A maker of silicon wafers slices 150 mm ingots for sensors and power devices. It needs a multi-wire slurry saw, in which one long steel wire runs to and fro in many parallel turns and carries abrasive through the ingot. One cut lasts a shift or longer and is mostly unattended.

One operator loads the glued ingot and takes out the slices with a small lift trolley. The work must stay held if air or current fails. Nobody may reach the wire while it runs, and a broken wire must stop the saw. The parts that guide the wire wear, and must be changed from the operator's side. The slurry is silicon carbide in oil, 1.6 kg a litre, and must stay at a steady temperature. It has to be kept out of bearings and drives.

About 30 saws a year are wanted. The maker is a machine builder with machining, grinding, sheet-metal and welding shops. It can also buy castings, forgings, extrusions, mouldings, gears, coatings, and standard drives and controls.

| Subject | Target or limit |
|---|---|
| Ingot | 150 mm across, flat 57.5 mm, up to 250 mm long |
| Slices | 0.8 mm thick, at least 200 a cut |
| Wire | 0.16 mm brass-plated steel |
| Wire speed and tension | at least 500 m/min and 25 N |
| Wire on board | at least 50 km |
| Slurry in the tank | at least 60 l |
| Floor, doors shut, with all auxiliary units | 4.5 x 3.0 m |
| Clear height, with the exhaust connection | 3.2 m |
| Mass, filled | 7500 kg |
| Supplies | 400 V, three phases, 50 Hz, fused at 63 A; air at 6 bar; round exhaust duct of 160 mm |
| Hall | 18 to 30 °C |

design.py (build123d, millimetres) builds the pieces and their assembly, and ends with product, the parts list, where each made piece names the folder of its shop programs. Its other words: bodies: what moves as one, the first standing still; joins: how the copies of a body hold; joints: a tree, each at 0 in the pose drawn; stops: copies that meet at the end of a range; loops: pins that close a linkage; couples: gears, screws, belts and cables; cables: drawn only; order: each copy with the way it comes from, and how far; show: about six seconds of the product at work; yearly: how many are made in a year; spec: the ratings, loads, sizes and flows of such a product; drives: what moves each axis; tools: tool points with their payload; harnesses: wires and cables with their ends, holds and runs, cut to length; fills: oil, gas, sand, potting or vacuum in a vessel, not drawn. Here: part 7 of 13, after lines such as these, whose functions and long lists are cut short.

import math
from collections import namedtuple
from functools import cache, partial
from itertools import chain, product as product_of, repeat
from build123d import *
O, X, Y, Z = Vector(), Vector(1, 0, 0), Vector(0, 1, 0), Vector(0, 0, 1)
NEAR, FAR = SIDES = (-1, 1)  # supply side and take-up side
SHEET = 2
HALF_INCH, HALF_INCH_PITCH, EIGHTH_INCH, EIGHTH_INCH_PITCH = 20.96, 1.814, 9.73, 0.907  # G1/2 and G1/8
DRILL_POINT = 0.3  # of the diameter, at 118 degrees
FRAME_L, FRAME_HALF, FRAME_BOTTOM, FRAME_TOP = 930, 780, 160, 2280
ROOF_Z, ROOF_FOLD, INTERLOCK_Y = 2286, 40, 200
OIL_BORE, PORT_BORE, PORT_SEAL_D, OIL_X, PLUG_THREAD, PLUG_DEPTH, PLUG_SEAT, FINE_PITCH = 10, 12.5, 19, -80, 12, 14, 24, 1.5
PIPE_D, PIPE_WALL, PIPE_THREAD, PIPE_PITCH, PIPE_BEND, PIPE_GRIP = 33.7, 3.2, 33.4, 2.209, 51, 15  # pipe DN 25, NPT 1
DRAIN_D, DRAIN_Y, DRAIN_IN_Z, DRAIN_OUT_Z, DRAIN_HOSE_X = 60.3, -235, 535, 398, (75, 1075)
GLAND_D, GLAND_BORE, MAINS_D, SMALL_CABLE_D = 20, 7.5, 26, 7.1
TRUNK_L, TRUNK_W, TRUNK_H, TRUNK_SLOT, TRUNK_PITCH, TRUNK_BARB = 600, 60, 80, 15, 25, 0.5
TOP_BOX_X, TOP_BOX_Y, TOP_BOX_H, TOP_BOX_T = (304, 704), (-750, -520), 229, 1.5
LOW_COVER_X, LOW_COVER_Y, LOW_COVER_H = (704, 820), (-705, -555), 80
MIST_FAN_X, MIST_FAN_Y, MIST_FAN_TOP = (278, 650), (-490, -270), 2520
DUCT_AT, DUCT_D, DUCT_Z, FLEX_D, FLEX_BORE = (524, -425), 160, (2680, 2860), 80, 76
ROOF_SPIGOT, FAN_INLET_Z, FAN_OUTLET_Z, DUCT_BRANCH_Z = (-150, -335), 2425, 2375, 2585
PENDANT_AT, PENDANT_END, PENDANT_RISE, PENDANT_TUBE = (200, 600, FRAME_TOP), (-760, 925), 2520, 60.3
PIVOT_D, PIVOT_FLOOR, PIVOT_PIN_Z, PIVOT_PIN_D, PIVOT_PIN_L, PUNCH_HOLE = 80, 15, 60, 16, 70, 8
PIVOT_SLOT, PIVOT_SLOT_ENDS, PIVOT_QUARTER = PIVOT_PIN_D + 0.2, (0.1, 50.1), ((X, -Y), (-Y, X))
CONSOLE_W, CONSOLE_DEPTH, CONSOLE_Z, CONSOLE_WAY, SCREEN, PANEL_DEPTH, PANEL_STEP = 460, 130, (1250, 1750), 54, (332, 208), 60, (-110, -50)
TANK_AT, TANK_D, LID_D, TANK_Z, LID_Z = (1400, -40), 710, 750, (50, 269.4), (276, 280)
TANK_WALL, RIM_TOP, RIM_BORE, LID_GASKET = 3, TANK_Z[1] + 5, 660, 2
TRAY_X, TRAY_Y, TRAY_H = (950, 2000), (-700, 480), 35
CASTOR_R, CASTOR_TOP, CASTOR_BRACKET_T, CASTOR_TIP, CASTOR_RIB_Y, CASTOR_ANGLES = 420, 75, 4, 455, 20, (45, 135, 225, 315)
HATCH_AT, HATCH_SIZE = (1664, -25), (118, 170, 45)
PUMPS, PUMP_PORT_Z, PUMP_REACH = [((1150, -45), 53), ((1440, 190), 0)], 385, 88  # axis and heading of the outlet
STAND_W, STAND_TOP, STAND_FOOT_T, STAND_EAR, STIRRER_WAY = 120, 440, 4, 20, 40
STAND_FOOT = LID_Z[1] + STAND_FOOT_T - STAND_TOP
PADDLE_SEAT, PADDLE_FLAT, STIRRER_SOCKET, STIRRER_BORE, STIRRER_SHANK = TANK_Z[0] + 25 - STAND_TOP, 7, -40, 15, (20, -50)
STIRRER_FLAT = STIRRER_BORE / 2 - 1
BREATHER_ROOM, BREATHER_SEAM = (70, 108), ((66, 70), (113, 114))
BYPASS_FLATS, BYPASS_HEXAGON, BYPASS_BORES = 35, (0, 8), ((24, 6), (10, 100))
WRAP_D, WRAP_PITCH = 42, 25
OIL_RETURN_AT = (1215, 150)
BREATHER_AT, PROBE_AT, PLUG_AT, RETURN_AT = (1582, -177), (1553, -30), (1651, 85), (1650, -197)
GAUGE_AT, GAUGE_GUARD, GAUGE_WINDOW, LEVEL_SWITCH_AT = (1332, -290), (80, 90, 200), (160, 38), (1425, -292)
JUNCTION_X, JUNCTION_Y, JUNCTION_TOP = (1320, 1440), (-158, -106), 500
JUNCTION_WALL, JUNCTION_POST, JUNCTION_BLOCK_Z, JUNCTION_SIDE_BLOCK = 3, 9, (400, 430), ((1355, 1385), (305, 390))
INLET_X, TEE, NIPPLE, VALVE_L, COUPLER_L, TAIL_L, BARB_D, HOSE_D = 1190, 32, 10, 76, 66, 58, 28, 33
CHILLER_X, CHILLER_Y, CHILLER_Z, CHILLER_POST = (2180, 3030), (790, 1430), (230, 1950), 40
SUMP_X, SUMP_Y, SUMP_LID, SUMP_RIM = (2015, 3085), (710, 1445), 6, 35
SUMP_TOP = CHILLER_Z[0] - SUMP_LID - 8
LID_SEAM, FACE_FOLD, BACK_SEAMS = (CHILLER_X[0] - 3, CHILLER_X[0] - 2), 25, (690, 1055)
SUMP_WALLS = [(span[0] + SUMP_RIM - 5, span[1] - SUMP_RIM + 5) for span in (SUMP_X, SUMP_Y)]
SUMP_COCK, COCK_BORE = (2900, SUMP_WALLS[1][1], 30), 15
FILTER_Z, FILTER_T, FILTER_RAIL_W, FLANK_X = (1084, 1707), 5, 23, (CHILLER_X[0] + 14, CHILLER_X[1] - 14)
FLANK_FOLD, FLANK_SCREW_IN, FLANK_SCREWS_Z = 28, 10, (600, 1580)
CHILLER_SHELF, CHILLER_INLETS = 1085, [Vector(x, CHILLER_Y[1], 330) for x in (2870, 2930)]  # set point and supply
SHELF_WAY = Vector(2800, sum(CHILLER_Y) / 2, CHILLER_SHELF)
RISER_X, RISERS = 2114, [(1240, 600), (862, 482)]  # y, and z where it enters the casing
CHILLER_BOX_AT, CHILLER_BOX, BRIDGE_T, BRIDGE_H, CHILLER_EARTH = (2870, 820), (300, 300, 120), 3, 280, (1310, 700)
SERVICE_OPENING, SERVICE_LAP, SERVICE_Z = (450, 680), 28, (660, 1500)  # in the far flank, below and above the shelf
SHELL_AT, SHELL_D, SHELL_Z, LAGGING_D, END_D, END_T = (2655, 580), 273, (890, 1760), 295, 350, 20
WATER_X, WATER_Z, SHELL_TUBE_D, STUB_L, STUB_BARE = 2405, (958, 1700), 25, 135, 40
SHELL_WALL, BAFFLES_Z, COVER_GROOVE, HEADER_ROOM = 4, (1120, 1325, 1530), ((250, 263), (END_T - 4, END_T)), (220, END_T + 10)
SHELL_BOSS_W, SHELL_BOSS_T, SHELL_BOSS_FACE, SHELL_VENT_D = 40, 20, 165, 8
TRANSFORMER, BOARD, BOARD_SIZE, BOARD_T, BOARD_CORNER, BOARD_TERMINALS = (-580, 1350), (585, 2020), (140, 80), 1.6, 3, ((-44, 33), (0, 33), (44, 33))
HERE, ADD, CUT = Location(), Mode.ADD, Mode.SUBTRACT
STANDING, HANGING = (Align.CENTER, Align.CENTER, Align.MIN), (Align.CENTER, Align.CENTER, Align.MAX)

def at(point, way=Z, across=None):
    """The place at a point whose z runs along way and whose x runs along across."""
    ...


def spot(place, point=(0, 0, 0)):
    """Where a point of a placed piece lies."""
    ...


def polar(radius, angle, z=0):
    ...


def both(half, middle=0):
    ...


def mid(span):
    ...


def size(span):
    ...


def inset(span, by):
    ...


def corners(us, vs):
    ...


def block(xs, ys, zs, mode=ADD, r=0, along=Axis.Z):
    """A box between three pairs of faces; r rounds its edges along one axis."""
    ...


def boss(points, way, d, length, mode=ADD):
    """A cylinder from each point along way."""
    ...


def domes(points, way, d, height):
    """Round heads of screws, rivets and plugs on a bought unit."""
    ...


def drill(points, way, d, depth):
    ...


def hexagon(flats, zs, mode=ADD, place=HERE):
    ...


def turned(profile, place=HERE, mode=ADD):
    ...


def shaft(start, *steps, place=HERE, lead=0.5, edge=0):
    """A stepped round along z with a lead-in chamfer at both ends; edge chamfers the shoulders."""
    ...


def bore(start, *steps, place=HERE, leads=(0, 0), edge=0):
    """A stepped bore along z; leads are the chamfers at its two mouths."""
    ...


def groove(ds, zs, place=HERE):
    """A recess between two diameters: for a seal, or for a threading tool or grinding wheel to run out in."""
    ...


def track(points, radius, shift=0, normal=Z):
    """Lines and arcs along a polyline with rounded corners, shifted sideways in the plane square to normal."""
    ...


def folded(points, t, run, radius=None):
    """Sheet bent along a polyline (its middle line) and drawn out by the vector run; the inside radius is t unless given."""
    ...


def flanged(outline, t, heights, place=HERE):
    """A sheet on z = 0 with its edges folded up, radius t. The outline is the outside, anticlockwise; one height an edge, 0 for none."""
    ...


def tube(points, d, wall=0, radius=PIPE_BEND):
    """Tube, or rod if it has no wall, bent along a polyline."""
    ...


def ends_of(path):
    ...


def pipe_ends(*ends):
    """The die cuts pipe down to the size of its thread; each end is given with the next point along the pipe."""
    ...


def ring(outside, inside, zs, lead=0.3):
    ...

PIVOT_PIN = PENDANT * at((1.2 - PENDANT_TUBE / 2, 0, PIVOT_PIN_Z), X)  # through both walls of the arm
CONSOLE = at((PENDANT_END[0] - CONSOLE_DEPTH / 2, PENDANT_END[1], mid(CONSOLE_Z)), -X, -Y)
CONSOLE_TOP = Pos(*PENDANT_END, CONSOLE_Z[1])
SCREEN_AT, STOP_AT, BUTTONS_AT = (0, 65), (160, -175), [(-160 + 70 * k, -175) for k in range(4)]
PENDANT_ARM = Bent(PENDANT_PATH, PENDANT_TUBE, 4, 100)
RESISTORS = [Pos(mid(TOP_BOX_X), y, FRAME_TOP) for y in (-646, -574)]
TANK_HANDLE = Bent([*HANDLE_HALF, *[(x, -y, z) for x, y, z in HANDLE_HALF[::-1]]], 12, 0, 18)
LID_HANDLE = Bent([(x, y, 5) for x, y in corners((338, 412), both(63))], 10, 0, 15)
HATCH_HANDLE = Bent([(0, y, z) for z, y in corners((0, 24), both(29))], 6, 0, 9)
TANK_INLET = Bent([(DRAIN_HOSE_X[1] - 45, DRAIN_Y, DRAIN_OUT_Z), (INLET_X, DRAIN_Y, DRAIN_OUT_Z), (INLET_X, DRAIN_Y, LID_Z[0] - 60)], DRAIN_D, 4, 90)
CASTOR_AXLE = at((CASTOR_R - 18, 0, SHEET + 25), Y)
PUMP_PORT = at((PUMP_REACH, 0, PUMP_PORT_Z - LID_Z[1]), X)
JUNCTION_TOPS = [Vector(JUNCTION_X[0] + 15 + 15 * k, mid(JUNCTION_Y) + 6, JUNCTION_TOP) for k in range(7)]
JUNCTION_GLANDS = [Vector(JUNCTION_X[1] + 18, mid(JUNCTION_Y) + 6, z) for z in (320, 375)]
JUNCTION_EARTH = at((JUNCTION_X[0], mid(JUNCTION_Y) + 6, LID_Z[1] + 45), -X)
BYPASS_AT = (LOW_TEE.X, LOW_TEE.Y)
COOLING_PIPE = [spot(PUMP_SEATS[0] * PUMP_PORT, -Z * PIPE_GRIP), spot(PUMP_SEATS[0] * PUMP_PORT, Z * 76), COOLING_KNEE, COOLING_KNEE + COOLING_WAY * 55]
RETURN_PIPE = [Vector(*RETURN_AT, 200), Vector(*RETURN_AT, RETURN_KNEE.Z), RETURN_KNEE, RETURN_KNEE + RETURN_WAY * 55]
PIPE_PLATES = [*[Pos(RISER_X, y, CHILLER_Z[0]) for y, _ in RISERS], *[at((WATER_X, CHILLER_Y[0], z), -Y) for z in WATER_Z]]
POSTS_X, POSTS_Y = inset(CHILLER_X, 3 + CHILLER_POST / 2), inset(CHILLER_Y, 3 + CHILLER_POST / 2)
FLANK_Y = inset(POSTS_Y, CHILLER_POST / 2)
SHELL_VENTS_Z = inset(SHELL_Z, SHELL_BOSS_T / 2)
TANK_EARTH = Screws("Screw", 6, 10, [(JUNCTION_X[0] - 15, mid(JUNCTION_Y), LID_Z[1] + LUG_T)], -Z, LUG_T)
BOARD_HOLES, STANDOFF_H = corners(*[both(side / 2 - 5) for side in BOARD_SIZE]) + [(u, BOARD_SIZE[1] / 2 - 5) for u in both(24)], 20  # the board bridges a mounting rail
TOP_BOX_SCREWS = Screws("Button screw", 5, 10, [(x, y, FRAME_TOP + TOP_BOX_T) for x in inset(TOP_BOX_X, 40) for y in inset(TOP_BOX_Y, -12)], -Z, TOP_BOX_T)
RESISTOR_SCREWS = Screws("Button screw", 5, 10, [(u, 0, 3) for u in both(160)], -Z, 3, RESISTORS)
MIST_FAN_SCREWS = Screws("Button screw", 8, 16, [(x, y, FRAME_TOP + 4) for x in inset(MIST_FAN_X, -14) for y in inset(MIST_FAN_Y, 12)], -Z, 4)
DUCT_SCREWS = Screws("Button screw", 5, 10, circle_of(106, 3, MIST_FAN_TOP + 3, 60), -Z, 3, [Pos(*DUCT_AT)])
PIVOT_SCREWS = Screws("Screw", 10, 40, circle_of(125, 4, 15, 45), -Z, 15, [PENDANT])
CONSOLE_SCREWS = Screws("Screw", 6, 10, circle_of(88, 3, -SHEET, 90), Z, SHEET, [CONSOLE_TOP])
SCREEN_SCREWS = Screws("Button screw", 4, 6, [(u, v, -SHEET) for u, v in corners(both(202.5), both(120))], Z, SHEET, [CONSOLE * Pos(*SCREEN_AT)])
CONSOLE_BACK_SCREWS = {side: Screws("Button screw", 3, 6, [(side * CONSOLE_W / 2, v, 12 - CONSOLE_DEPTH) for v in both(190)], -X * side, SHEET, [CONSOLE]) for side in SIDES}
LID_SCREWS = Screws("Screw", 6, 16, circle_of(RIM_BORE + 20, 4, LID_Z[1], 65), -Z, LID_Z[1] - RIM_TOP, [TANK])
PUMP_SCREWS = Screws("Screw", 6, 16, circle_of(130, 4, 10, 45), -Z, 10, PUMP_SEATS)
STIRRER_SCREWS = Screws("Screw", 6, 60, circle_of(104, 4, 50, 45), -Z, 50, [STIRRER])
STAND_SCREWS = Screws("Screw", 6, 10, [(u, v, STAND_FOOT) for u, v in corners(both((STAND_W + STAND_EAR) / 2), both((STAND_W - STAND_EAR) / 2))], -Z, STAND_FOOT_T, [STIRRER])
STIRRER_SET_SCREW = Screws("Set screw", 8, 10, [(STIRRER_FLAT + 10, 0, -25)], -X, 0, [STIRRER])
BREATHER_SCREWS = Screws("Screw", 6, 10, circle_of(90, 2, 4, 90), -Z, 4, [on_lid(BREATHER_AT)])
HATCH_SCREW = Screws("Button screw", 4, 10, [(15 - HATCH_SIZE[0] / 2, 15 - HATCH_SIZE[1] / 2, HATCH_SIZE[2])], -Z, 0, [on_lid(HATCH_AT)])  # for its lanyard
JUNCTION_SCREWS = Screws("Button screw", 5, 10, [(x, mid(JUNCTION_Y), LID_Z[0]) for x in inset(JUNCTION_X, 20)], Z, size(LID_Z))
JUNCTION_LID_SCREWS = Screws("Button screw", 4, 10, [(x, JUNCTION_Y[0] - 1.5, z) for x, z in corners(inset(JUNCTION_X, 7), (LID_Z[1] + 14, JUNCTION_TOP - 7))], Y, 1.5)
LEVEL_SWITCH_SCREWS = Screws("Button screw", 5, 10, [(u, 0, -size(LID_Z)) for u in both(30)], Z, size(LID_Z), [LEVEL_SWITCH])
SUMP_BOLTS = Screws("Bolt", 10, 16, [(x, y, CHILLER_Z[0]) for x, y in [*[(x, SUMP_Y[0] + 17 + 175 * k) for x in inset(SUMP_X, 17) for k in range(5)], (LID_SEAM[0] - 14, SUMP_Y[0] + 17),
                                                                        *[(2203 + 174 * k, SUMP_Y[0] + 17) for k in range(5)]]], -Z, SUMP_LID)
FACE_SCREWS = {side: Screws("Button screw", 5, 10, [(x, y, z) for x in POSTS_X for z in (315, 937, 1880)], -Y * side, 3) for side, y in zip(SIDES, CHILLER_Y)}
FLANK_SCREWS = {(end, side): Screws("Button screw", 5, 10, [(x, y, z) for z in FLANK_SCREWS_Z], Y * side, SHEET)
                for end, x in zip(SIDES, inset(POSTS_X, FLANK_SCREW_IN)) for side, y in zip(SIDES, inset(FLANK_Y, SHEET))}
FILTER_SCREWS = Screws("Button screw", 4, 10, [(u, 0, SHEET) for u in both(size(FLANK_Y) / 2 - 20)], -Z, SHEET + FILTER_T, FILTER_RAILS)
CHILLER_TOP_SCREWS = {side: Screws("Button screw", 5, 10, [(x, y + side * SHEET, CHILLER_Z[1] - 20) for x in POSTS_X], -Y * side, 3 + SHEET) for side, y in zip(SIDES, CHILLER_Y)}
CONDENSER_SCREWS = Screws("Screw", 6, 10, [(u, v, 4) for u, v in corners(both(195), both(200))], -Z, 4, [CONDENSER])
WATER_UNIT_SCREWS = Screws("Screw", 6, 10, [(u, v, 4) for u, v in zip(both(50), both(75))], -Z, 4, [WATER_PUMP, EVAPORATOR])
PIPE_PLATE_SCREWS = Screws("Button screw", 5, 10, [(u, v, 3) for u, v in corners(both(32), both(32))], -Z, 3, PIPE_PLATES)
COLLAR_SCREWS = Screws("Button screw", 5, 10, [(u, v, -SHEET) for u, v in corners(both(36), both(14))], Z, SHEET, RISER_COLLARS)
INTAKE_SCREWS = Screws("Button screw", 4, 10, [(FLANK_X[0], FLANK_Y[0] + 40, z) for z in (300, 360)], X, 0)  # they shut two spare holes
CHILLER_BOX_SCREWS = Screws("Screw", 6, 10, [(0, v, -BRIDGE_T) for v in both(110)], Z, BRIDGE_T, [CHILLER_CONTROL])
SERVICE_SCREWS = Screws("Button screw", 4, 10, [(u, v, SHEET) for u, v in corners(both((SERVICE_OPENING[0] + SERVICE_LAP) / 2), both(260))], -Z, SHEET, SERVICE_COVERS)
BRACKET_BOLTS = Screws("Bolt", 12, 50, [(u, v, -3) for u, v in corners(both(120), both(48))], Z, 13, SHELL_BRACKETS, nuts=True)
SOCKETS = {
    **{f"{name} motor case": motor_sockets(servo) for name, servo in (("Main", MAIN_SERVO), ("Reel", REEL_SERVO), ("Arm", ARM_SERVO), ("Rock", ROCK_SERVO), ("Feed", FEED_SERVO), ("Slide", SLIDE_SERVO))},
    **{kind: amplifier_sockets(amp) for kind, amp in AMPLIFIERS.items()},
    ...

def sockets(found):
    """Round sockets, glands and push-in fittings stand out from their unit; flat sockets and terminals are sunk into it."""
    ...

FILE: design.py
@cache
def make_trunk_lid():
    with BuildPart() as lid:
        block(both(TRUNK_L / 2), both(TRUNK_W / 2 + 1.5), (TRUNK_H - 6, TRUNK_H + 1.5))
        fillet(lid.edges().filter_by(Axis.X).group_by(Axis.Z)[-1], 2)
        block(both(TRUNK_L / 2), both(TRUNK_W / 2), (TRUNK_H - 4, TRUNK_H), CUT)
        block(both(TRUNK_L / 2), both(TRUNK_W / 2 - TRUNK_BARB), (0, TRUNK_H), CUT)
        chamfer(lid.edges().filter_by(Axis.X).group_by(Axis.Z)[0].sort_by(Axis.Y)[1:3], 0.8)  # lead-in
    return lid.part


def make_wire_board():
    """Amplifies the two tension sensors and reports a broken wire."""
    with BuildPart() as board:
        with BuildSketch():
            RectangleRounded(*BOARD_SIZE, BOARD_CORNER)
            with Locations(*BOARD_HOLES):
                Circle(1.6, mode=CUT)
        extrude(amount=BOARD_T)
    return board.part


def make_standoff():
    with BuildPart() as standoff:
        hexagon(5.5, (0, STANDOFF_H))
        boss([(0, 0, 0)], -Z, 3, 6)
        drill([(0, 0, STANDOFF_H)], -Z, 3, 6)
    return standoff.part


# ---------------------------------------------------------------- Top of the frame and pendant

def top_box_section(x):
    front, back = inset(TOP_BOX_Y, TOP_BOX_T / 2)
    foot, top = inset((FRAME_TOP, FRAME_TOP + TOP_BOX_H), TOP_BOX_T / 2)
    return [(x, front - 22, foot), (x, front, foot), (x, front, top), (x, back, top), (x, back, foot), (x, back + 22, foot)]


def make_top_box():
    front_and_top = [*top_box_section(TOP_BOX_X[0])[:3], (TOP_BOX_X[0], TOP_BOX_Y[1], FRAME_TOP + TOP_BOX_H - TOP_BOX_T / 2)]
    with BuildPart() as box:
        folded(front_and_top, TOP_BOX_T, X * size(TOP_BOX_X))
        TOP_BOX_SCREWS.clear()
    return box.part


def make_top_box_back():
    with BuildPart() as back:
        folded([(TOP_BOX_X[0], TOP_BOX_Y[1] - TOP_BOX_T / 2, FRAME_TOP + TOP_BOX_H - TOP_BOX_T), *top_box_section(TOP_BOX_X[0])[4:]], TOP_BOX_T, X * size(TOP_BOX_X))
        with BuildSketch(Plane(at((mid(TOP_BOX_X), TOP_BOX_Y[1], FRAME_TOP + TOP_BOX_H / 2), -Y))):
            with GridLocations(115, 24, 3, 7):
                SlotOverall(95, 6)  # vents
        extrude(amount=TOP_BOX_T, mode=CUT)
        TOP_BOX_SCREWS.clear()
    return back.part


def make_top_box_end():
    with BuildPart() as end:
        block((0, TOP_BOX_T), inset(TOP_BOX_Y, TOP_BOX_T), (FRAME_TOP, FRAME_TOP + TOP_BOX_H - TOP_BOX_T))
        fillet(end.edges().filter_by(Axis.X).group_by(Axis.Z)[-1].sort_by(Axis.Y)[0], TOP_BOX_T)
        for _, y, z in (spot(place, *SOCKETS["Braking resistor"]["lead"].points) for place in RESISTORS):
            block((0, TOP_BOX_T), both(14, y), (FRAME_TOP - 14, z + 20), CUT, 12, Axis.X)  # comes down over a resistor's lead
    return end.part


def make_low_cover():
    with BuildPart() as cover:
        flanged(corners(LOW_COVER_X, [-y for y in LOW_COVER_Y[::-1]]), TOP_BOX_T, (LOW_COVER_H,) * 3 + (0,), Pos(0, 0, FRAME_TOP + LOW_COVER_H) * Rot(180, 0, 0))
    return cover.part


def make_braking_resistor():
    with BuildPart() as resistor:
        block(both(170), both(30), (0, 3))
        block(both(148), both(30), (3, 60))
        with Locations((0, 0, 60)), GridLocations(0, 10, 1, 5):
            Box(300, 5, 16, mode=CUT)
        sockets(SOCKETS["Braking resistor"])
        RESISTOR_SCREWS.clear()
    return resistor.part


def make_mist_fan():
    with BuildPart() as fan:
        block(MIST_FAN_X, MIST_FAN_Y, (FRAME_TOP, MIST_FAN_TOP), r=14, along=Axis.Y)
        block(inset(MIST_FAN_X, -26), MIST_FAN_Y, (FRAME_TOP, FRAME_TOP + 4))
        for point, way in (((MIST_FAN_X[0], ROOF_SPIGOT[1], FAN_INLET_Z), -X), ((MIST_FAN_X[1], DUCT_AT[1], FAN_OUTLET_Z), X)):
            boss([point], way, FLEX_BORE, 18)
            drill([Vector(point) + way * 18], -way, FLEX_D - 8, 120)
        sockets(SOCKETS["Mist fan"])
        MIST_FAN_SCREWS.clear()
        DUCT_SCREWS.tap(HERE)
    return fan.part


def make_exhaust_duct():
    bottom, top = DUCT_Z
    reach = MIST_FAN_X[1] + 18 - DUCT_AT[0]
    with BuildPart() as duct:
        shaft(MIST_FAN_TOP, (122, MIST_FAN_TOP + 3), (86, bottom - 32), (92, bottom - 24), (86, bottom - 14), (86, DUCT_D, bottom), (DUCT_D + 4, bottom + 6),
              (DUCT_D, bottom + 88), (DUCT_D + 3, bottom + 92), (DUCT_D, top), lead=0.2)
        boss([(0, 0, DUCT_BRANCH_Z)], X, FLEX_BORE, reach)
        bore(MIST_FAN_TOP + 3, (84, bottom - 12.5), (84, DUCT_D - 2, bottom + 1.5), (DUCT_D - 2, top))
        drill([(0, 0, DUCT_BRANCH_Z)], X, FLEX_D - 6, reach)
        DUCT_SCREWS.clear()
    return duct.part


def flexible_duct(points, radius):
    """Corrugated aluminium hose with a plain cuff at each end."""
    path = Wire(track(points, radius))
    ribs = round(path.length / 22)
    with BuildPart() as duct:
        tube(points, FLEX_D, 2, radius)
        with Locations(*[at(path @ (k / ribs), path % (k / ribs), Y) for k in range(1, ribs)]):
            add(ring(FLEX_D + 8, FLEX_D - 2, both(2), 0))
    return duct.part


def make_suction_duct():
    x, y = ROOF_SPIGOT
    low = ROOF_Z + 85
    return flexible_duct([(x, y, ROOF_Z + 2), (x, y, low), (130, y, low), (215, y, FAN_INLET_Z), (MIST_FAN_X[0] - 2, y, FAN_INLET_Z)], 62)


def make_pressure_duct():
    x, y = MIST_FAN_X[1] + 2, DUCT_AT[1]
    return flexible_duct([(x, y, FAN_OUTLET_Z), (x + 115, y, FAN_OUTLET_Z), (x + 115, y, DUCT_BRANCH_Z), (x, y, DUCT_BRANCH_Z)], 95)


def make_pendant_pivot():
    with BuildPart() as pivot:
        shaft(0, (150, PIVOT_FLOOR), (PIVOT_D, 130), lead=1)
        bore(0, (44, PIVOT_FLOOR), (PENDANT_TUBE + 0.3, 130), leads=(0, 1))
        for way, onward in PIVOT_QUARTER:  # the stop pin runs through a quarter turn in this slot
            with BuildSketch(Plane(Z * PIVOT_PIN_Z + onward * mid(PIVOT_SLOT_ENDS), x_dir=onward, z_dir=way)):
                SlotCenterToCenter(size(PIVOT_SLOT_ENDS), PIVOT_SLOT)
            extrude(amount=50, mode=CUT)
        drill([Z * PIVOT_PIN_Z], -X, PUNCH_HOLE, PIVOT_D)  # to drive the pin out
        PIVOT_SCREWS.clear()
    return pivot.part


def make_pendant_arm():
    with BuildPart() as arm:
        tube(*PENDANT_ARM)
        bore(-5, (PIVOT_PIN_D, PIVOT_PIN_L), place=PIVOT_PIN)
    return arm.part


def make_pendant_flange():
    with BuildPart() as flange:
        boss([O], Z, 106, 8)
        bore(0, (PENDANT_TUBE + 0.1, 8))
        CONSOLE_SCREWS.tap()
    return flange.part


def make_console():
    with BuildPart() as console:
        flanged(corners(both(CONSOLE_W / 2), both(size(CONSOLE_Z) / 2)), SHEET, CONSOLE_DEPTH, Rot(180, 0, 0))
        block(both(198, SCREEN_AT[0]), both(145.5, SCREEN_AT[1]), both(5), CUT)
        drill([(*p, 0) for p in (STOP_AT, *BUTTONS_AT)], -Z, 22.3, SHEET)
        drill([spot(CONSOLE.inverse() * CONSOLE_TOP)], -Y, CONSOLE_WAY, SHEET)  # wider than the arm's bore, so that no sheet edge meets the cables
        for screws in (CONSOLE_SCREWS, SCREEN_SCREWS, *CONSOLE_BACK_SCREWS.values()):
            screws.clear(CONSOLE)
    return console.part


def make_console_back():
    with BuildPart() as back:
        flanged(corners(both(CONSOLE_W / 2 - SHEET), both(size(CONSOLE_Z) / 2 - SHEET - 0.5)), 3, (0, 22, 0, 22), Pos(0, 0, -CONSOLE_DEPTH))
        for screws in CONSOLE_BACK_SCREWS.values():
            screws.tap()
    return back.part


def make_touch_panel():
    with BuildPart() as panel:
        block(both(208), both(155), (0, 8), r=6)
        block(both(197.5), both(145), (-PANEL_DEPTH, 0))
        block((-180, 70), PANEL_STEP, (-PANEL_DEPTH - 24, -PANEL_DEPTH), r=3)
        sockets(SOCKETS["Touch panel"])
        block(*[both(side / 2 + 1.5) for side in SCREEN], (7, 8), CUT)
        SCREEN_SCREWS.tap()
    return panel.part


def make_touch_screen():
    with BuildPart() as screen:
        block(*[both(side / 2) for side in SCREEN], (7, 8))
    return screen.part


def make_push_button(kind, head, height, depth):
    with BuildPart() as button:
        shaft(-depth, (22, 0), (29, 8), (20, height - 8), (head, height), lead=1.5)
        sockets(SOCKETS[kind])
    return button.part


# ---------------------------------------------------------------- Slurry tank

def make_spill_tray():
    with BuildPart() as tray:  # corners welded
        flanged(corners(TRAY_X, TRAY_Y), SHEET, TRAY_H)
    return tray.part


def make_tank_shell():
    return ring(TANK_D, TANK_D - 2 * TANK_WALL, TANK_Z, 0)


def make_tank_bottom():
    with BuildPart() as bottom:
        boss([(0, 0, TANK_Z[0])], -Z, LID_D - 6, 4)
    return bottom.part


def make_tank_rim():
    with BuildPart() as rim:
        boss([Z * TANK_Z[1]], Z, LID_D, RIM_TOP - TANK_Z[1])
        bore(TANK_Z[1], (RIM_BORE, RIM_TOP))
        LID_SCREWS.tap()
    return rim.part


def make_lid_gasket():
    with BuildPart() as gasket:
        boss([Z * RIM_TOP], Z, LID_D - 2, LID_GASKET)
        bore(RIM_TOP, (RIM_BORE, RIM_TOP + LID_GASKET))
        LID_SCREWS.clear()
    return gasket.part


def make_tank_lagging():
    with BuildPart() as pad:
        with BuildSketch(Plane.XZ):
            Polygon(*corners((TANK_D / 2, TANK_D / 2 + 6), inset(TANK_Z, 4)), align=None)
        revolve(axis=Axis.Z, revolution_arc=71)
        with Locations(Rot(0, 0, 35.5) * Pos(TANK_D / 2 + 6, 0, mid(TANK_Z))):
            Box(4, 4, size(TANK_Z), mode=CUT)  # taped seam
    return pad.part


def make_castor_bracket():
    with BuildPart() as bracket:
        block((TANK_D / 2 - 10, CASTOR_TIP), both(42), (CASTOR_TOP, CASTOR_TOP + CASTOR_BRACKET_T))
        chamfer(bracket.edges().filter_by(Axis.Z).group_by(Axis.X)[-1], 18)
        bore(0, (TANK_D, TANK_Z[1]))
        drill([(CASTOR_R, 0, CASTOR_TOP)], Z, 11, CASTOR_BRACKET_T)
    return bracket.part


def make_castor_rib():
    t = CASTOR_BRACKET_T
    root, tip, foot = math.sqrt(TANK_D**2 / 4 - (CASTOR_RIB_Y - t / 2)**2), CASTOR_TIP - 10, CASTOR_TOP + t
    with BuildPart() as rib:
        with BuildSketch(Plane.XZ):
            Polygon((root, foot), (tip, foot), (tip, foot + 20), (root + 15, foot + 90), (root, foot + 90), align=None)
        extrude(amount=t / 2, both=True)
    return rib.part


def make_castor_fork():
    x, _, z = spot(CASTOR_AXLE)
    with BuildPart() as fork:
        with BuildSketch(Plane.XZ):
            Polygon((x - 8, z - 7), (x + 8, z - 7), (CASTOR_R + 16, CASTOR_TOP - 12), (CASTOR_R - 20, CASTOR_TOP - 12), align=None)
        extrude(amount=14, both=True)
        block(both(50, x), both(11.1), (0, CASTOR_TOP - 16), CUT)
        shaft(CASTOR_TOP - 13, (48, CASTOR_TOP), (10, CASTOR_TOP + 18), place=Pos(CASTOR_R, 0))
        shaft(-17, (8, 17), place=CASTOR_AXLE)
    return fork.part


def make_castor_wheel():
    with BuildPart() as wheel:
        shaft(-11, (50, 11), place=CASTOR_AXLE, lead=3)
        bore(-11, (8.1, 11), place=CASTOR_AXLE)
    return wheel.part


def make_tank_handle():
    with BuildPart() as handle:
        tube(*TANK_HANDLE)
    return handle.part

def make_tank_lid():
    with BuildPart() as lid:
        boss([(*TANK_AT, LID_Z[0])], Z, LID_D, size(LID_Z))
        for d, points in ((112, [axis for axis, _ in PUMPS]), (STIRRER_WAY, [TANK_AT]), (DRAIN_D + 0.1, [(INLET_X, DRAIN_Y)]), (60, [BREATHER_AT]),
                          (PIPE_D + 0.1, [RETURN_AT, OIL_RETURN_AT]), (22, [BYPASS_AT, PROBE_AT, PLUG_AT, GAUGE_AT])):
            drill([(*p, LID_Z[0]) for p in points], Z, d, size(LID_Z))
        with BuildSketch(Plane((*HATCH_AT, LID_Z[0]))):
            with GridLocations(25, 0, 4, 1):
                SlotOverall(HATCH_SIZE[1] - 22, 19, rotation=90)  # the bars keep a hand from the paddle
        extrude(amount=size(LID_Z), mode=CUT)
        for screws in (LID_SCREWS, JUNCTION_SCREWS, LEVEL_SWITCH_SCREWS):
            screws.clear(HERE)
        for screws in (PUMP_SCREWS, BREATHER_SCREWS, STAND_SCREWS, TANK_EARTH):
            screws.tap(HERE)
    return lid.part


def make_lid_handle():
    with BuildPart() as handle:
        tube(*LID_HANDLE)
    return handle.part


def make_hatch_coaming():
    u, v = (side / 2 - 2.7 for side in HATCH_SIZE[:2])
    with BuildPart() as coaming:
        folded([(x, y, 0) for x, y in corners((0.2, u), both(v))], SHEET, Z * 30)  # one of two halves
    return coaming.part


def make_hatch_cover():
    with BuildPart() as cover:
        flanged(corners(both(HATCH_SIZE[0] / 2), both(HATCH_SIZE[1] / 2)), 1.5, HATCH_SIZE[2], Pos(0, 0, HATCH_SIZE[2]) * Rot(180, 0, 0))
        HATCH_SCREW.tap()
    return cover.part


def make_hatch_handle():
    with BuildPart() as handle:
        tube(*HATCH_HANDLE)
    return handle.part


def make_lid_socket():
    return ring(30, HALF_INCH, (0, 22))  # G1/2


def make_lid_plug():
    with BuildPart() as plug:
        shaft(8, (HALF_INCH, 22), (27, 32), lead=1)
        hexagon(10, (24, 32), CUT)
    return plug.part


def make_slurry_probe():
    with BuildPart() as probe:
        shaft(-140, (6, 8), (HALF_INCH, 22), (16, 38), (30, 48, 48), (48, 62), (52, 66), (48, 24, 74))
        hexagon(27, (22, 30))
        boss([(18, 0, 52)], X, 16, 22)
        for y in both(7):
            block(both(8), both(2, y), (72, 80), r=1)  # lugs to unscrew the cap
    return probe.part


def make_level_gauge():
    with BuildPart() as gauge:
        shaft(-190, (18, -130), (8, 8), (HALF_INCH, 22), (42, 45), *[(38 - (k % 2), 45 + 11 * (k // 2) + (10 if k % 2 == 0 else 11)) for k in range(24)], (38, 186))
    return gauge.part


def make_gauge_guard():
    depth, width, height = GAUGE_GUARD
    with BuildPart() as guard:
        block(both(depth / 2), both(width / 2), (0, height), r=4)
        block(both(depth / 2 - SHEET), both(width / 2 - SHEET), (0, height), CUT, 2)
        for way in (X, -Y):
            with BuildSketch(Plane((0, 0, height / 2), x_dir=Z, z_dir=way)):
                SlotOverall(*GAUGE_WINDOW)
            extrude(amount=width, mode=CUT)
    return guard.part


def make_gauge_guard_top():
    depth, width, height = GAUGE_GUARD
    with BuildPart() as top:
        block(both(depth / 2), both(width / 2), (height, height + SHEET), r=4)
        bore(height, (43, height + SHEET))
    return top.part


def make_level_switch():
    with BuildPart() as switch:
        block(both(43), both(19), (0, 26), r=3)
        block(both(36), both(16), (26, 38), r=4)
        for side in SIDES:
            for u, half in ((-35, 3.5), (0, 10), (35, 3.5)):
                block(both(half, u), both(3, side * 19), (3, 22), CUT)  # pockets between the ribs
        shaft(-62, (16, -52), (22, 52), (16, 62), place=at((0, 0, 14), X))  # glands
        LEVEL_SWITCH_SCREWS.tap()
    return switch.part


def make_junction_box():
    xs, (mouth, back) = inset(JUNCTION_X, JUNCTION_WALL), (JUNCTION_Y[0], JUNCTION_Y[1] - JUNCTION_WALL)
    with BuildPart() as box:
        block(JUNCTION_X, JUNCTION_Y, (LID_Z[1], JUNCTION_TOP), r=2)
        block(xs, (mouth, back), (LID_Z[1] + 10, JUNCTION_TOP - JUNCTION_WALL), CUT)
        for x, _, z in map(spot, JUNCTION_LID_SCREWS.own):
            block(both(JUNCTION_POST / 2, x), (mouth, mouth + 15), both(JUNCTION_POST / 2, z))
        block(inset(xs, 4), (JUNCTION_TOPS[0].Y - 16, back), JUNCTION_BLOCK_Z)  # terminals
        block(JUNCTION_SIDE_BLOCK[0], (JUNCTION_TOPS[0].Y - 10, back), JUNCTION_SIDE_BLOCK[1])
        sockets(SOCKETS["Junction box"])
        boss(JUNCTION_GLANDS, -X, 26, 18)
        boss(JUNCTION_TOPS, Z, 14, 10)  # glands
        drill([top + Z * 10 for top in JUNCTION_TOPS], -Z, SMALL_CABLE_D, 10 + JUNCTION_WALL)
        drill(JUNCTION_GLANDS, -X, SMALL_CABLE_D, 18 + JUNCTION_WALL)
        drill([spot(JUNCTION_EARTH)], X, 5, JUNCTION_WALL)  # a membrane for the earth wire
        JUNCTION_SCREWS.tap()
        JUNCTION_LID_SCREWS.tap()
    return box.part


def make_junction_lid():
    mouth = JUNCTION_Y[0]
    with BuildPart() as lid:
        block(inset(JUNCTION_X, -1.5), (mouth - 1.5, mouth + 12), (LID_Z[1] + 4, JUNCTION_TOP + 1.5), r=3, along=Axis.Y)
        block(inset(JUNCTION_X, -0.2), JUNCTION_Y, (LID_Z[1], JUNCTION_TOP + 0.2), CUT)
        JUNCTION_LID_SCREWS.clear()
    return lid.part


def make_breather():
    with BuildPart() as pot:
        shaft(0, (104, 4), (76, 104), (80, 114), lead=1)
        bore(0, BREATHER_ROOM)
        groove(*BREATHER_SEAM)
        drill([(0, 0, 96)], -X, 6, 40)  # vent
        BREATHER_SCREWS.clear()
    return pot.part


def make_tank_inlet():
    with BuildPart() as elbow:
        tube(*TANK_INLET)
    return elbow.part


def make_stirrer_foot():
    zs = (STAND_FOOT - STAND_FOOT_T, STAND_FOOT)
    with BuildPart() as foot:
        block(both(STAND_W / 2 + STAND_EAR), both(STAND_W / 2), zs, r=3)
        for side in SIDES:  # leaves an ear at each corner
            block((side * STAND_W / 2, side * STAND_W), both(STAND_W / 2 - STAND_EAR), zs, CUT, 3)
        bore(zs[0], (STIRRER_WAY, zs[1]))
        STAND_SCREWS.clear()
    return foot.part


def make_stirrer_stand():
    with BuildPart() as stand:
        block(both(STAND_W / 2), both(STAND_W / 2), (STAND_FOOT, -10), r=6)
        block(both(STAND_W / 2 - 3), both(STAND_W / 2 - 3), (STAND_FOOT, -10), CUT, 3)
    return stand.part


def make_stirrer_plate():
    with BuildPart() as plate:
        block(both(STAND_W / 2), both(STAND_W / 2), (-10, 0), r=6)
        bore(-10, (40, 0))
        STIRRER_SCREWS.tap()
    return plate.part


def fan_guard(z, d):
    """Ring slots in the end of a motor's fan cowl."""
    with BuildSketch(Plane.XY.offset(z)) as slots:
        for k in range(3):
            Circle(d / 2 * (1 - 0.24 * k))
            Circle(d / 2 * (0.87 - 0.24 * k), mode=CUT)
        Rectangle(d + 2, 3, mode=CUT)
        Rectangle(3, d + 2, mode=CUT)
    extrude(slots.sketch, -4, mode=CUT)


def make_stirrer_motor():
    with BuildPart() as motor:
        block(both(45), both(45), (0, 62), r=5)
        for side in SIDES:
            block(both(30), both(3, side * 45), (6, 50), CUT)  # the gear head is set back between its corner posts
            block(both(3, side * 45), both(30), (6, 50), CUT)
        boss([(0, 0, 62)], Z, 84, 80)
        block(both(44), both(44), (135, 172), r=24)
        fillet(motor.edges().group_by(Axis.Z)[-1], 5)
        fan_guard(172, 50)
        bore(0, (15.2, 50))
        sockets(SOCKETS["Stirrer motor"])
        STIRRER_SCREWS.clear(sunk=12)
    return motor.part


def make_stirrer_motor_shaft():
    with BuildPart() as output:
        shaft(-38, (STIRRER_BORE, 48))
        block((STIRRER_FLAT, STIRRER_BORE), both(STIRRER_BORE), (-38, -13), CUT)  # for the set screw
    return output.part


def make_stirrer_shaft():
    with BuildPart() as stirrer:
        shaft(PADDLE_SEAT - 18, (10, PADDLE_SEAT - 5), (7.7, PADDLE_SEAT - 2.5), STIRRER_SHANK, (28, -12))
        for side in SIDES:  # flats drive the paddle
            block(both(10), (side * PADDLE_FLAT, side * 10), (PADDLE_SEAT - 3, PADDLE_SEAT), CUT)
        bore(STIRRER_SOCKET - DRILL_POINT * STIRRER_BORE, (0, STIRRER_BORE, STIRRER_SOCKET), (STIRRER_BORE, -12))
        STIRRER_SET_SCREW.tap()
    return stirrer.part


def make_stirrer_paddle():
    with BuildPart() as paddle:
        folded([(-140, -22, -1.5), (-140, 22, -1.5), (-140, 22, 42)], 3, X * 280)
        block(both(10.2), both(PADDLE_FLAT + 0.1), (-3, 0), CUT, 2)
    return paddle.part


def make_slurry_pump():
    with BuildPart() as pump:
        shaft(-205, (106, -160), (56, 0), (150, 10), (96, 110), (124, 122), (100, 235), (112, 268), (112, 84, 280), lead=1)
        with Locations((0, 0, 126)), PolarLocations(52, 20):
            Box(8, 3, 106, align=STANDING)  # cooling fins
        block(both(32), (45, 82), (170, 240), r=6, along=Axis.Y)  # terminal box
        block(both(33.5), (68, 71), (168.5, 241.5), r=7, along=Axis.Y)  # rim of its lid
        with Locations((0, 0, 186)), PolarLocations(53, 1, -50):
            Box(9, 42, 40, align=STANDING)  # rating plate
        for a in (30, 150, 270):
            domes([polar(55.5, a) + Z * 252], polar(1, a), 8, 3.5)  # screws of the fan cowl
        shaft(-45, (44, 0), place=PUMP_PORT)
        bore(-70, (24, -PIPE_GRIP - 2), (PIPE_THREAD, 0), place=PUMP_PORT)
        drill([(19, 0, -170)], Z, 14, 275)  # riser
        bore(-205, (40, -198), (94, -168), (16.2, 220))
        fan_guard(280, 72)
        sockets(SOCKETS["Slurry pump"])
        PUMP_SCREWS.clear()
    return pump.part


def make_pump_rotor():
    with BuildPart() as rotor:
        shaft(-176, (88, -171), (16, 218))
        with Locations((0, 0, -176)), PolarLocations(27, 6):
            Box(32, 4, 18, align=HANGING)
    return rotor.part


def make_pipe(points, d=PIPE_D, wall=PIPE_WALL, threaded=()):
    with BuildPart() as pipe:
        tube(points, d, wall)
        pipe_ends(*threaded)
    return pipe.part


def make_cooling_pipe():
    return make_pipe(COOLING_PIPE, threaded=ends_of(COOLING_PIPE))


def make_return_pipe():
    return make_pipe(RETURN_PIPE, threaded=ends_of(RETURN_PIPE)[1:])


def make_pipe_wrap(start, turns):
    """Lagging tape; each turn laps over the one before."""
    with BuildPart() as wrap:
        shaft(start, *[(WRAP_D + 1, WRAP_D - 1, start + WRAP_PITCH * (k + 1)) for k in range(turns)])
        bore(start, (PIPE_D, start + WRAP_PITCH * turns))
    return wrap.part


def make_bypass_pipe():
    with BuildPart() as pipe:
        shaft(-PIPE_GRIP, (PIPE_THREAD, 0), (30, 14), (14, 100))
        hexagon(BYPASS_FLATS, BYPASS_HEXAGON)
        groove((30, PIPE_THREAD), (-4, 0))
        bore(-PIPE_GRIP, *BYPASS_BORES)
    return pipe.part


def make_pipe_tee():
    """The run lies along z, the branch points to +x."""
    with BuildPart() as tee:
        shaft(-TEE, (44, 6 - TEE), (40, TEE - 6), (44, TEE))
        shaft(0, (39, TEE - 6), (44, TEE), place=at((0, 0, 0), X))
        for way in (Z, -Z, X):
            bore(0, (24 if way == X else 26, TEE - PIPE_GRIP), (PIPE_THREAD, TEE), place=at((0, 0, 0), way))
    return tee.part


def make_pipe_nipple():
    with BuildPart() as nipple:
        shaft(-PIPE_GRIP, (PIPE_THREAD, NIPPLE + PIPE_GRIP))
        hexagon(36, (0, NIPPLE))
        Hole(12.5)
    return nipple.part


def make_quick_coupler():
    """Female at z = 0, male beyond its length."""
    with BuildPart() as coupler:
        shaft(0, (40, 18), (50, 26), (47, 30), (50, 38), (47, 42), (50, 50), (38, COUPLER_L), (PIPE_THREAD, COUPLER_L + PIPE_GRIP))
        hexagon(43, (0, 16))
        hexagon(41, (COUPLER_L - 10, COUPLER_L))
        bore(0, (PIPE_THREAD, PIPE_GRIP), (25, COUPLER_L + PIPE_GRIP))
    return coupler.part


def make_hose_tail(female=False):
    with BuildPart() as tail:
        shaft(-PIPE_GRIP, (PIPE_THREAD, 0), (26, 18), *[step for z in range(18, TAIL_L, 10) for step in ((BARB_D, z + 3), (BARB_D, 25.5, z + 10))])
        hexagon(*(41, (-PIPE_GRIP, 10)) if female else (36, (0, 10)))
        bore(-PIPE_GRIP, *[(PIPE_THREAD, 3)] * female, (20, TAIL_L))
    return tail.part


def make_valve_body():
    """Along z from one port; the stem points to +x."""
    centre = (0, 0, VALVE_L / 2)
    with BuildPart() as body:
        shaft(14, (40, 50, 22), (50, VALVE_L - 22), (50, 40, VALVE_L - 14))
        for zs in ((0, 14), (VALVE_L - 14, VALVE_L)):
            hexagon(41, zs)
        boss([centre], X, 22, 34)
        bore(0, (PIPE_THREAD, PIPE_GRIP), (25, VALVE_L - PIPE_GRIP), (PIPE_THREAD, VALVE_L))
        with Locations(centre):
            Sphere(20.1, mode=CUT)
        drill([centre], X, 10.1, 34)
    return body.part


def make_valve_ball():
    with BuildPart() as ball:
        Sphere(20)
        shaft(15, (10, 42), place=at((0, 0, 0), X))
        Hole(12.5)
    return ball.part


def make_valve_lever():
    with BuildPart() as lever:
        folded([(43.5, -9, 10), (43.5, -9, -18), (60, -9, -32), (60, -9, -115)], 3, Y * 18)
        hexagon(13, (45, 51), place=at(O, X))
        shaft(50, (8, 54), place=at(O, X))
    return lever.part


# ---------------------------------------------------------------- Water chiller, heat exchanger and oil cooler

def make_sump():
    with BuildPart() as sump:  # corners welded
        flanged(corners(*SUMP_WALLS), 3, SUMP_TOP)
        drill([SUMP_COCK], -Y, COCK_BORE, 3)
    return sump.part


def make_drain_cock():
    """Fills and drains the sump; it is worked with a square key."""
    with BuildPart() as cock:
        shaft(0, (21.3, 25), (32, 55), (HALF_INCH, 62), (26, 74), edge=0.5)
        with Locations(at(Z * 40, -Y)):
            Box(8, 8, 28, align=STANDING)
        bore(0, (COCK_BORE, 30))
    return cock.part


def make_sump_rim():
    zs = (SUMP_TOP, CHILLER_Z[0] - SUMP_LID)
    with BuildPart() as rim:
        block(SUMP_X, SUMP_Y, zs, r=5)
        block(inset(SUMP_X, SUMP_RIM), inset(SUMP_Y, SUMP_RIM), zs, CUT, 5)
        SUMP_BOLTS.tap()
    return rim.part


def make_sump_lid():
    with BuildPart() as lid:
        block((LID_SEAM[1], SUMP_X[1]), SUMP_Y, (CHILLER_Z[0] - SUMP_LID, CHILLER_Z[0]), r=5)
        SUMP_BOLTS.clear()
        WATER_UNIT_SCREWS.tap(HERE)
    return lid.part


def make_riser_lid():
    with BuildPart() as lid:
        block((SUMP_X[0], LID_SEAM[0]), SUMP_Y, (CHILLER_Z[0] - SUMP_LID, CHILLER_Z[0]), r=5)
        drill([spot(p) for p in PIPE_PLATES[:2]], -Z, 40, SUMP_LID)
        SUMP_BOLTS.clear()
        PIPE_PLATE_SCREWS.tap(HERE)
    return lid.part


def make_chiller_post():
    """Tapped through both walls, so that one post serves every corner."""
    zs = (CHILLER_Z[0], CHILLER_Z[1] - 2 * SHEET)
    face_screws = {round(spot(p).Z) for screws in (FACE_SCREWS, CHILLER_TOP_SCREWS) for p in screws[NEAR].own}
    with BuildPart() as post:
        block(both(CHILLER_POST / 2), both(CHILLER_POST / 2), zs, r=4)
        block(both(CHILLER_POST / 2 - 3), both(CHILLER_POST / 2 - 3), zs, CUT, 1)
        for x, heights in ((0, face_screws), (FLANK_SCREW_IN, FLANK_SCREWS_Z)):
            drill([(x, -CHILLER_POST, z) for z in heights], Y, FACE_SCREWS[NEAR].d, 2 * CHILLER_POST)
    return post.part


def make_chiller_shelf():
    xs, ys = inset(POSTS_X, CHILLER_POST / 2), inset(POSTS_Y, -CHILLER_POST / 2 + 4)
    with BuildPart() as shelf:
        flanged(corners(xs, (-ys[1], -ys[0])), 3, 35, Pos(0, 0, CHILLER_SHELF) * Rot(180, 0, 0))
        drill([SHELF_WAY], -Z, 160, 3)
        CONDENSER_SCREWS.tap(HERE)
    return shelf.part


def chiller_face(side):
    """A panel whose edges are folded round two posts."""
    face = CHILLER_Y[side > 0]
    folded([(x, y, CHILLER_Z[0]) for y, x in corners((face - side * FACE_FOLD, face - side * 1.5), inset(CHILLER_X, 1.5))], 3, Z * (size(CHILLER_Z) - 2 * SHEET))
    FACE_SCREWS[side].clear()
    CHILLER_TOP_SCREWS[side].clear()


def make_chiller_front():
    with BuildPart() as panel:
        chiller_face(NEAR)
        drill([spot(p) for p in PIPE_PLATES[2:]], Y, 40, 3)
        PIPE_PLATE_SCREWS.tap(HERE)
        BRACKET_BOLTS.clear(HERE)
    return panel.part


def make_chiller_back():
    with BuildPart() as panel:
        chiller_face(FAR)
        for x, z in corners(CHILLER_X, BACK_SEAMS):  # its folds are parted twice
            block(both(10, x), both(FACE_FOLD, CHILLER_Y[1]), both(5, z), CUT)
        drill(CHILLER_INLETS, -Y, GLAND_D, 3)
    return panel.part


def chiller_flank(side):
    """A panel set back between two posts; its folded edges are screwed to them from inside."""
    face, zs = FLANK_X[side > 0], (CHILLER_Z[0] + 8, CHILLER_Z[1] - 2 * SHEET)
    folded([(x, y, zs[0]) for x, y in corners((face - side * FLANK_FOLD, face - side * SHEET / 2), inset(FLANK_Y, SHEET / 2))], SHEET, Z * size(zs))
    for edge in SIDES:
        FLANK_SCREWS[side, edge].clear()


def make_intake_panel():
    with BuildPart() as panel:
        chiller_flank(NEAR)
        block(both(5, FLANK_X[0]), inset(FLANK_Y, 20), inset(FILTER_Z, 30), CUT, 10, Axis.X)
        drill([(FLANK_X[0], y, z) for y, z in RISERS], X, PIPE_D + 2.3, SHEET)
        COLLAR_SCREWS.clear(HERE)
        INTAKE_SCREWS.tap()
        FILTER_SCREWS.tap(HERE)
    return panel.part


def make_chiller_side():
    width, height = SERVICE_OPENING
    with BuildPart() as panel:
        chiller_flank(FAR)
        for z in SERVICE_Z:
            block(both(5, FLANK_X[1]), both(width / 2, mid(CHILLER_Y)), both(height / 2, z), CUT, 20, Axis.X)
        SERVICE_SCREWS.tap(HERE)
    return panel.part


def make_service_cover():
    """Behind the lower one lie switch box, pump and evaporator, behind the upper one the condensing unit. It is lifted off by its folded edges."""
    across, up = (both(side / 2 + SERVICE_LAP) for side in SERVICE_OPENING)
    with BuildPart() as cover:
        folded([(u, up[0], z) for z, u in corners((20, SHEET / 2), across)], SHEET, Y * size(up))
        SERVICE_SCREWS.clear()
    return cover.part


def make_switch_box_bridge():
    """Welded between two posts; it holds the switch box with its lid toward the lower service opening."""
    xs = (POSTS_X[1] - CHILLER_POST / 2, CHILLER_BOX_AT[0] - BRIDGE_T / 2)
    with BuildPart() as bridge:
        folded([(x, y, CHILLER_BOX_AT[1] - BRIDGE_H / 2) for x, y in corners(xs, POSTS_Y)], BRIDGE_T, Z * BRIDGE_H)
        CHILLER_BOX_SCREWS.clear(HERE)
    return bridge.part


def make_chiller_top():
    ys = inset(CHILLER_Y, -SHEET)
    with BuildPart() as top:
        flanged(corners(inset(CHILLER_X, -SHEET), (-ys[1], -ys[0])), SHEET, 36, Pos(0, 0, CHILLER_Z[1]) * Rot(180, 0, 0))
        with BuildSketch(Plane((mid(CHILLER_X), mid(CHILLER_Y), CHILLER_Z[1]))):
            with GridLocations(220, 22, 3, 20):
                SlotOverall(200, 10)  # warm air leaves here
        extrude(amount=-SHEET, mode=CUT)
        for screws in CHILLER_TOP_SCREWS.values():
            screws.clear()
    return top.part


def make_filter_rail():
    with BuildPart() as rail:
        block(both(size(FLANK_Y) / 2 - 1), both(FILTER_RAIL_W / 2), (0, SHEET), r=2)
        FILTER_SCREWS.clear()
    return rail.part


def make_air_filter():
    face = FLANK_X[0] - FILTER_T
    with BuildPart() as mat:
        block((face, FLANK_X[0]), inset(FLANK_Y, 1), FILTER_Z)
        with Locations(at((face, mid(FLANK_Y), mid(FILTER_Z)), X)), GridLocations(0, 12, 1, 47):
            Box(size(FLANK_Y) - 16, 4, 2, mode=CUT)  # ribs of the weave
        block((face - 1.5, face + 1), both(12, mid(FLANK_Y)), (FILTER_Z[0] + 24, FILTER_Z[0] + 48))  # pull tab
        FILTER_SCREWS.clear(HERE)
    return mat.part

def make_condensing_unit():
    with BuildPart() as unit:
        block(both(210), both(230), (0, 4))
        block(both(180), (-228, -150), (4, 480))  # condenser
        boss([(0, -150, 250)], Y, 330, 70)  # fan ring
        boss([(0, -80, 250)], Y, 100, 70)
        shaft(4, (190, 200), (190, 110, 240), place=Pos(-50, 110), lead=8)  # compressor
        shaft(4, (70, 220), place=Pos(120, 120), lead=12)  # receiver
        sockets(SOCKETS["Condensing unit"])
        CONDENSER_SCREWS.clear()
    return unit.part


def make_water_pump():
    with BuildPart() as pump:
        block(both(65), both(88), (0, 4))
        block(both(50), both(35), (4, 50))
        shaft(-160, (34, -130), (140, -80), (80, -55), (120, 130), place=at((0, 0, 90), X), lead=2)
        boss([(-105, 0, 150)], Z, 34, 45)
        sockets(SOCKETS["Water pump"])
        WATER_UNIT_SCREWS.clear()
    return pump.part


def make_evaporator():
    with BuildPart() as plates:
        block(both(65), both(88), (0, 4))
        block(both(39), both(55.5), (4, 314), r=18, along=Axis.X)
        boss([(-39, v, z) for v in both(25) for z in (34, 284)], -X, PIPE_D, 24)
        shaft(0, (18, 30), (44, 40), (44, 20, 46), place=Pos(-52, -25, 34) * Rot(0, -25, 0))  # expansion valve
        boss([(0, 25, 314)], Z, 12, 25)  # water sensor
        WATER_UNIT_SCREWS.clear()
    return plates.part


def make_pipe_plate():
    with BuildPart() as plate:
        block(both(42), both(42), (0, 3), r=4)
        bore(0, (PIPE_D + 0.1, 3))
        PIPE_PLATE_SCREWS.clear()
    return plate.part


def make_riser_collar():
    """Holds a riser where it enters the casing."""
    with BuildPart() as collar:
        block(both(48), both(21), (0, 3), r=6)
        bore(0, (PIPE_D + 0.5, 3))
        COLLAR_SCREWS.tap()
    return collar.part


def make_chiller_control():
    width, height, depth = CHILLER_BOX
    with BuildPart() as box:
        block(both(width / 2), both(height / 2), (0, depth - 15), r=6)
        block(both(width / 2 + 1.5), both(height / 2 + 1.5), (depth - 15, depth), r=7.5)  # lid
        block(both(48), both(24, 70), (depth, depth + 8), r=2)  # thermostat
        sockets(SOCKETS["Chiller control"])
        CHILLER_BOX_SCREWS.tap()
    return box.part


def riser_path(k, below=180, into=45):
    y, z = RISERS[k]
    return [(RISER_X, y, CHILLER_Z[0] - below), (RISER_X, y, z), (FLANK_X[0] + into, y, z)]


def make_suction_riser():
    return make_pipe(riser_path(0))


def make_return_riser():
    return make_pipe(riser_path(1))


def flares(path, d):
    """Beyond its ties the lagging spreads against the wall."""
    for end, onward in ends_of(path):
        turned([(d - 6, 0), (d + 12, 0), (d + 12, 3), (d - 6, 11)], at(end, (Vector(onward) - Vector(end)).normalized()))


def make_riser_lagging(k):
    with BuildPart() as sleeve:
        tube(riser_path(k, -3, -3), 50, (50 - PIPE_D) / 2)
        flares(riser_path(k, -3, -3), 50)
        turned([(44, 362), (70, 375), (70, 397), (44, 410)], Pos(RISER_X, RISERS[k][0]))  # swells over the union
    return sleeve.part


def water_path(into_casing=45, short_of_axis=SHELL_D / 2 - 8):
    return [(WATER_X, CHILLER_Y[0] + into_casing, 0), (WATER_X, SHELL_AT[1], 0), (SHELL_AT[0] - short_of_axis, SHELL_AT[1], 0)]


def make_water_elbow():
    return make_pipe(water_path())


def make_elbow_lagging():
    with BuildPart() as sleeve:
        tube(water_path(-8, LAGGING_D / 2), 62, (62 - PIPE_D) / 2)
        flares(water_path(-8, LAGGING_D / 2), 62)
        turned([(54, 0), (80, 14), (80, 44), (54, 58)], at((WATER_X, SHELL_AT[1] + 65, 0), Y))
    return sleeve.part


def make_exchanger_shell():
    with BuildPart() as shell:
        add(ring(SHELL_D, SHELL_D - 2 * SHELL_WALL, SHELL_Z, 0))
        drill([(0, 0, z) for z in WATER_Z], -X, PIPE_D + 0.1, SHELL_D)
        drill([(0, 0, z) for z in SHELL_VENTS_Z], -Y, SHELL_VENT_D, SHELL_D)
    return shell.part


def make_shell_boss():
    """The lower one drains the water side, the upper one vents it."""
    with BuildPart() as pad:
        block(both(SHELL_BOSS_W / 2), both(SHELL_BOSS_T / 2), (SHELL_D / 2 - 5, SHELL_BOSS_FACE))
        drill([-Y * SHELL_BOSS_T], Y, SHELL_D, 2 * SHELL_BOSS_T)
        drill([O], Z, PLUG_THREAD, SHELL_BOSS_FACE)
    return pad.part


def make_shell_plug():
    with BuildPart() as plug:  # DIN 910, M12 x 1.5
        shaft(-12, (PLUG_THREAD, 0), (17, 3))
        hexagon(13, (3, 9))
    return plug.part


def make_shell_lagging():
    with BuildPart() as jacket:
        add(ring(LAGGING_D, SHELL_D, SHELL_Z, 0))
        drill([(0, 0, z) for z in WATER_Z], -X, PIPE_D + 2, SHELL_D)
        for z in SHELL_VENTS_Z:
            block(both(SHELL_BOSS_W / 2 + 2), (-SHELL_D, 0), both(SHELL_BOSS_T, z), CUT)
    return jacket.part
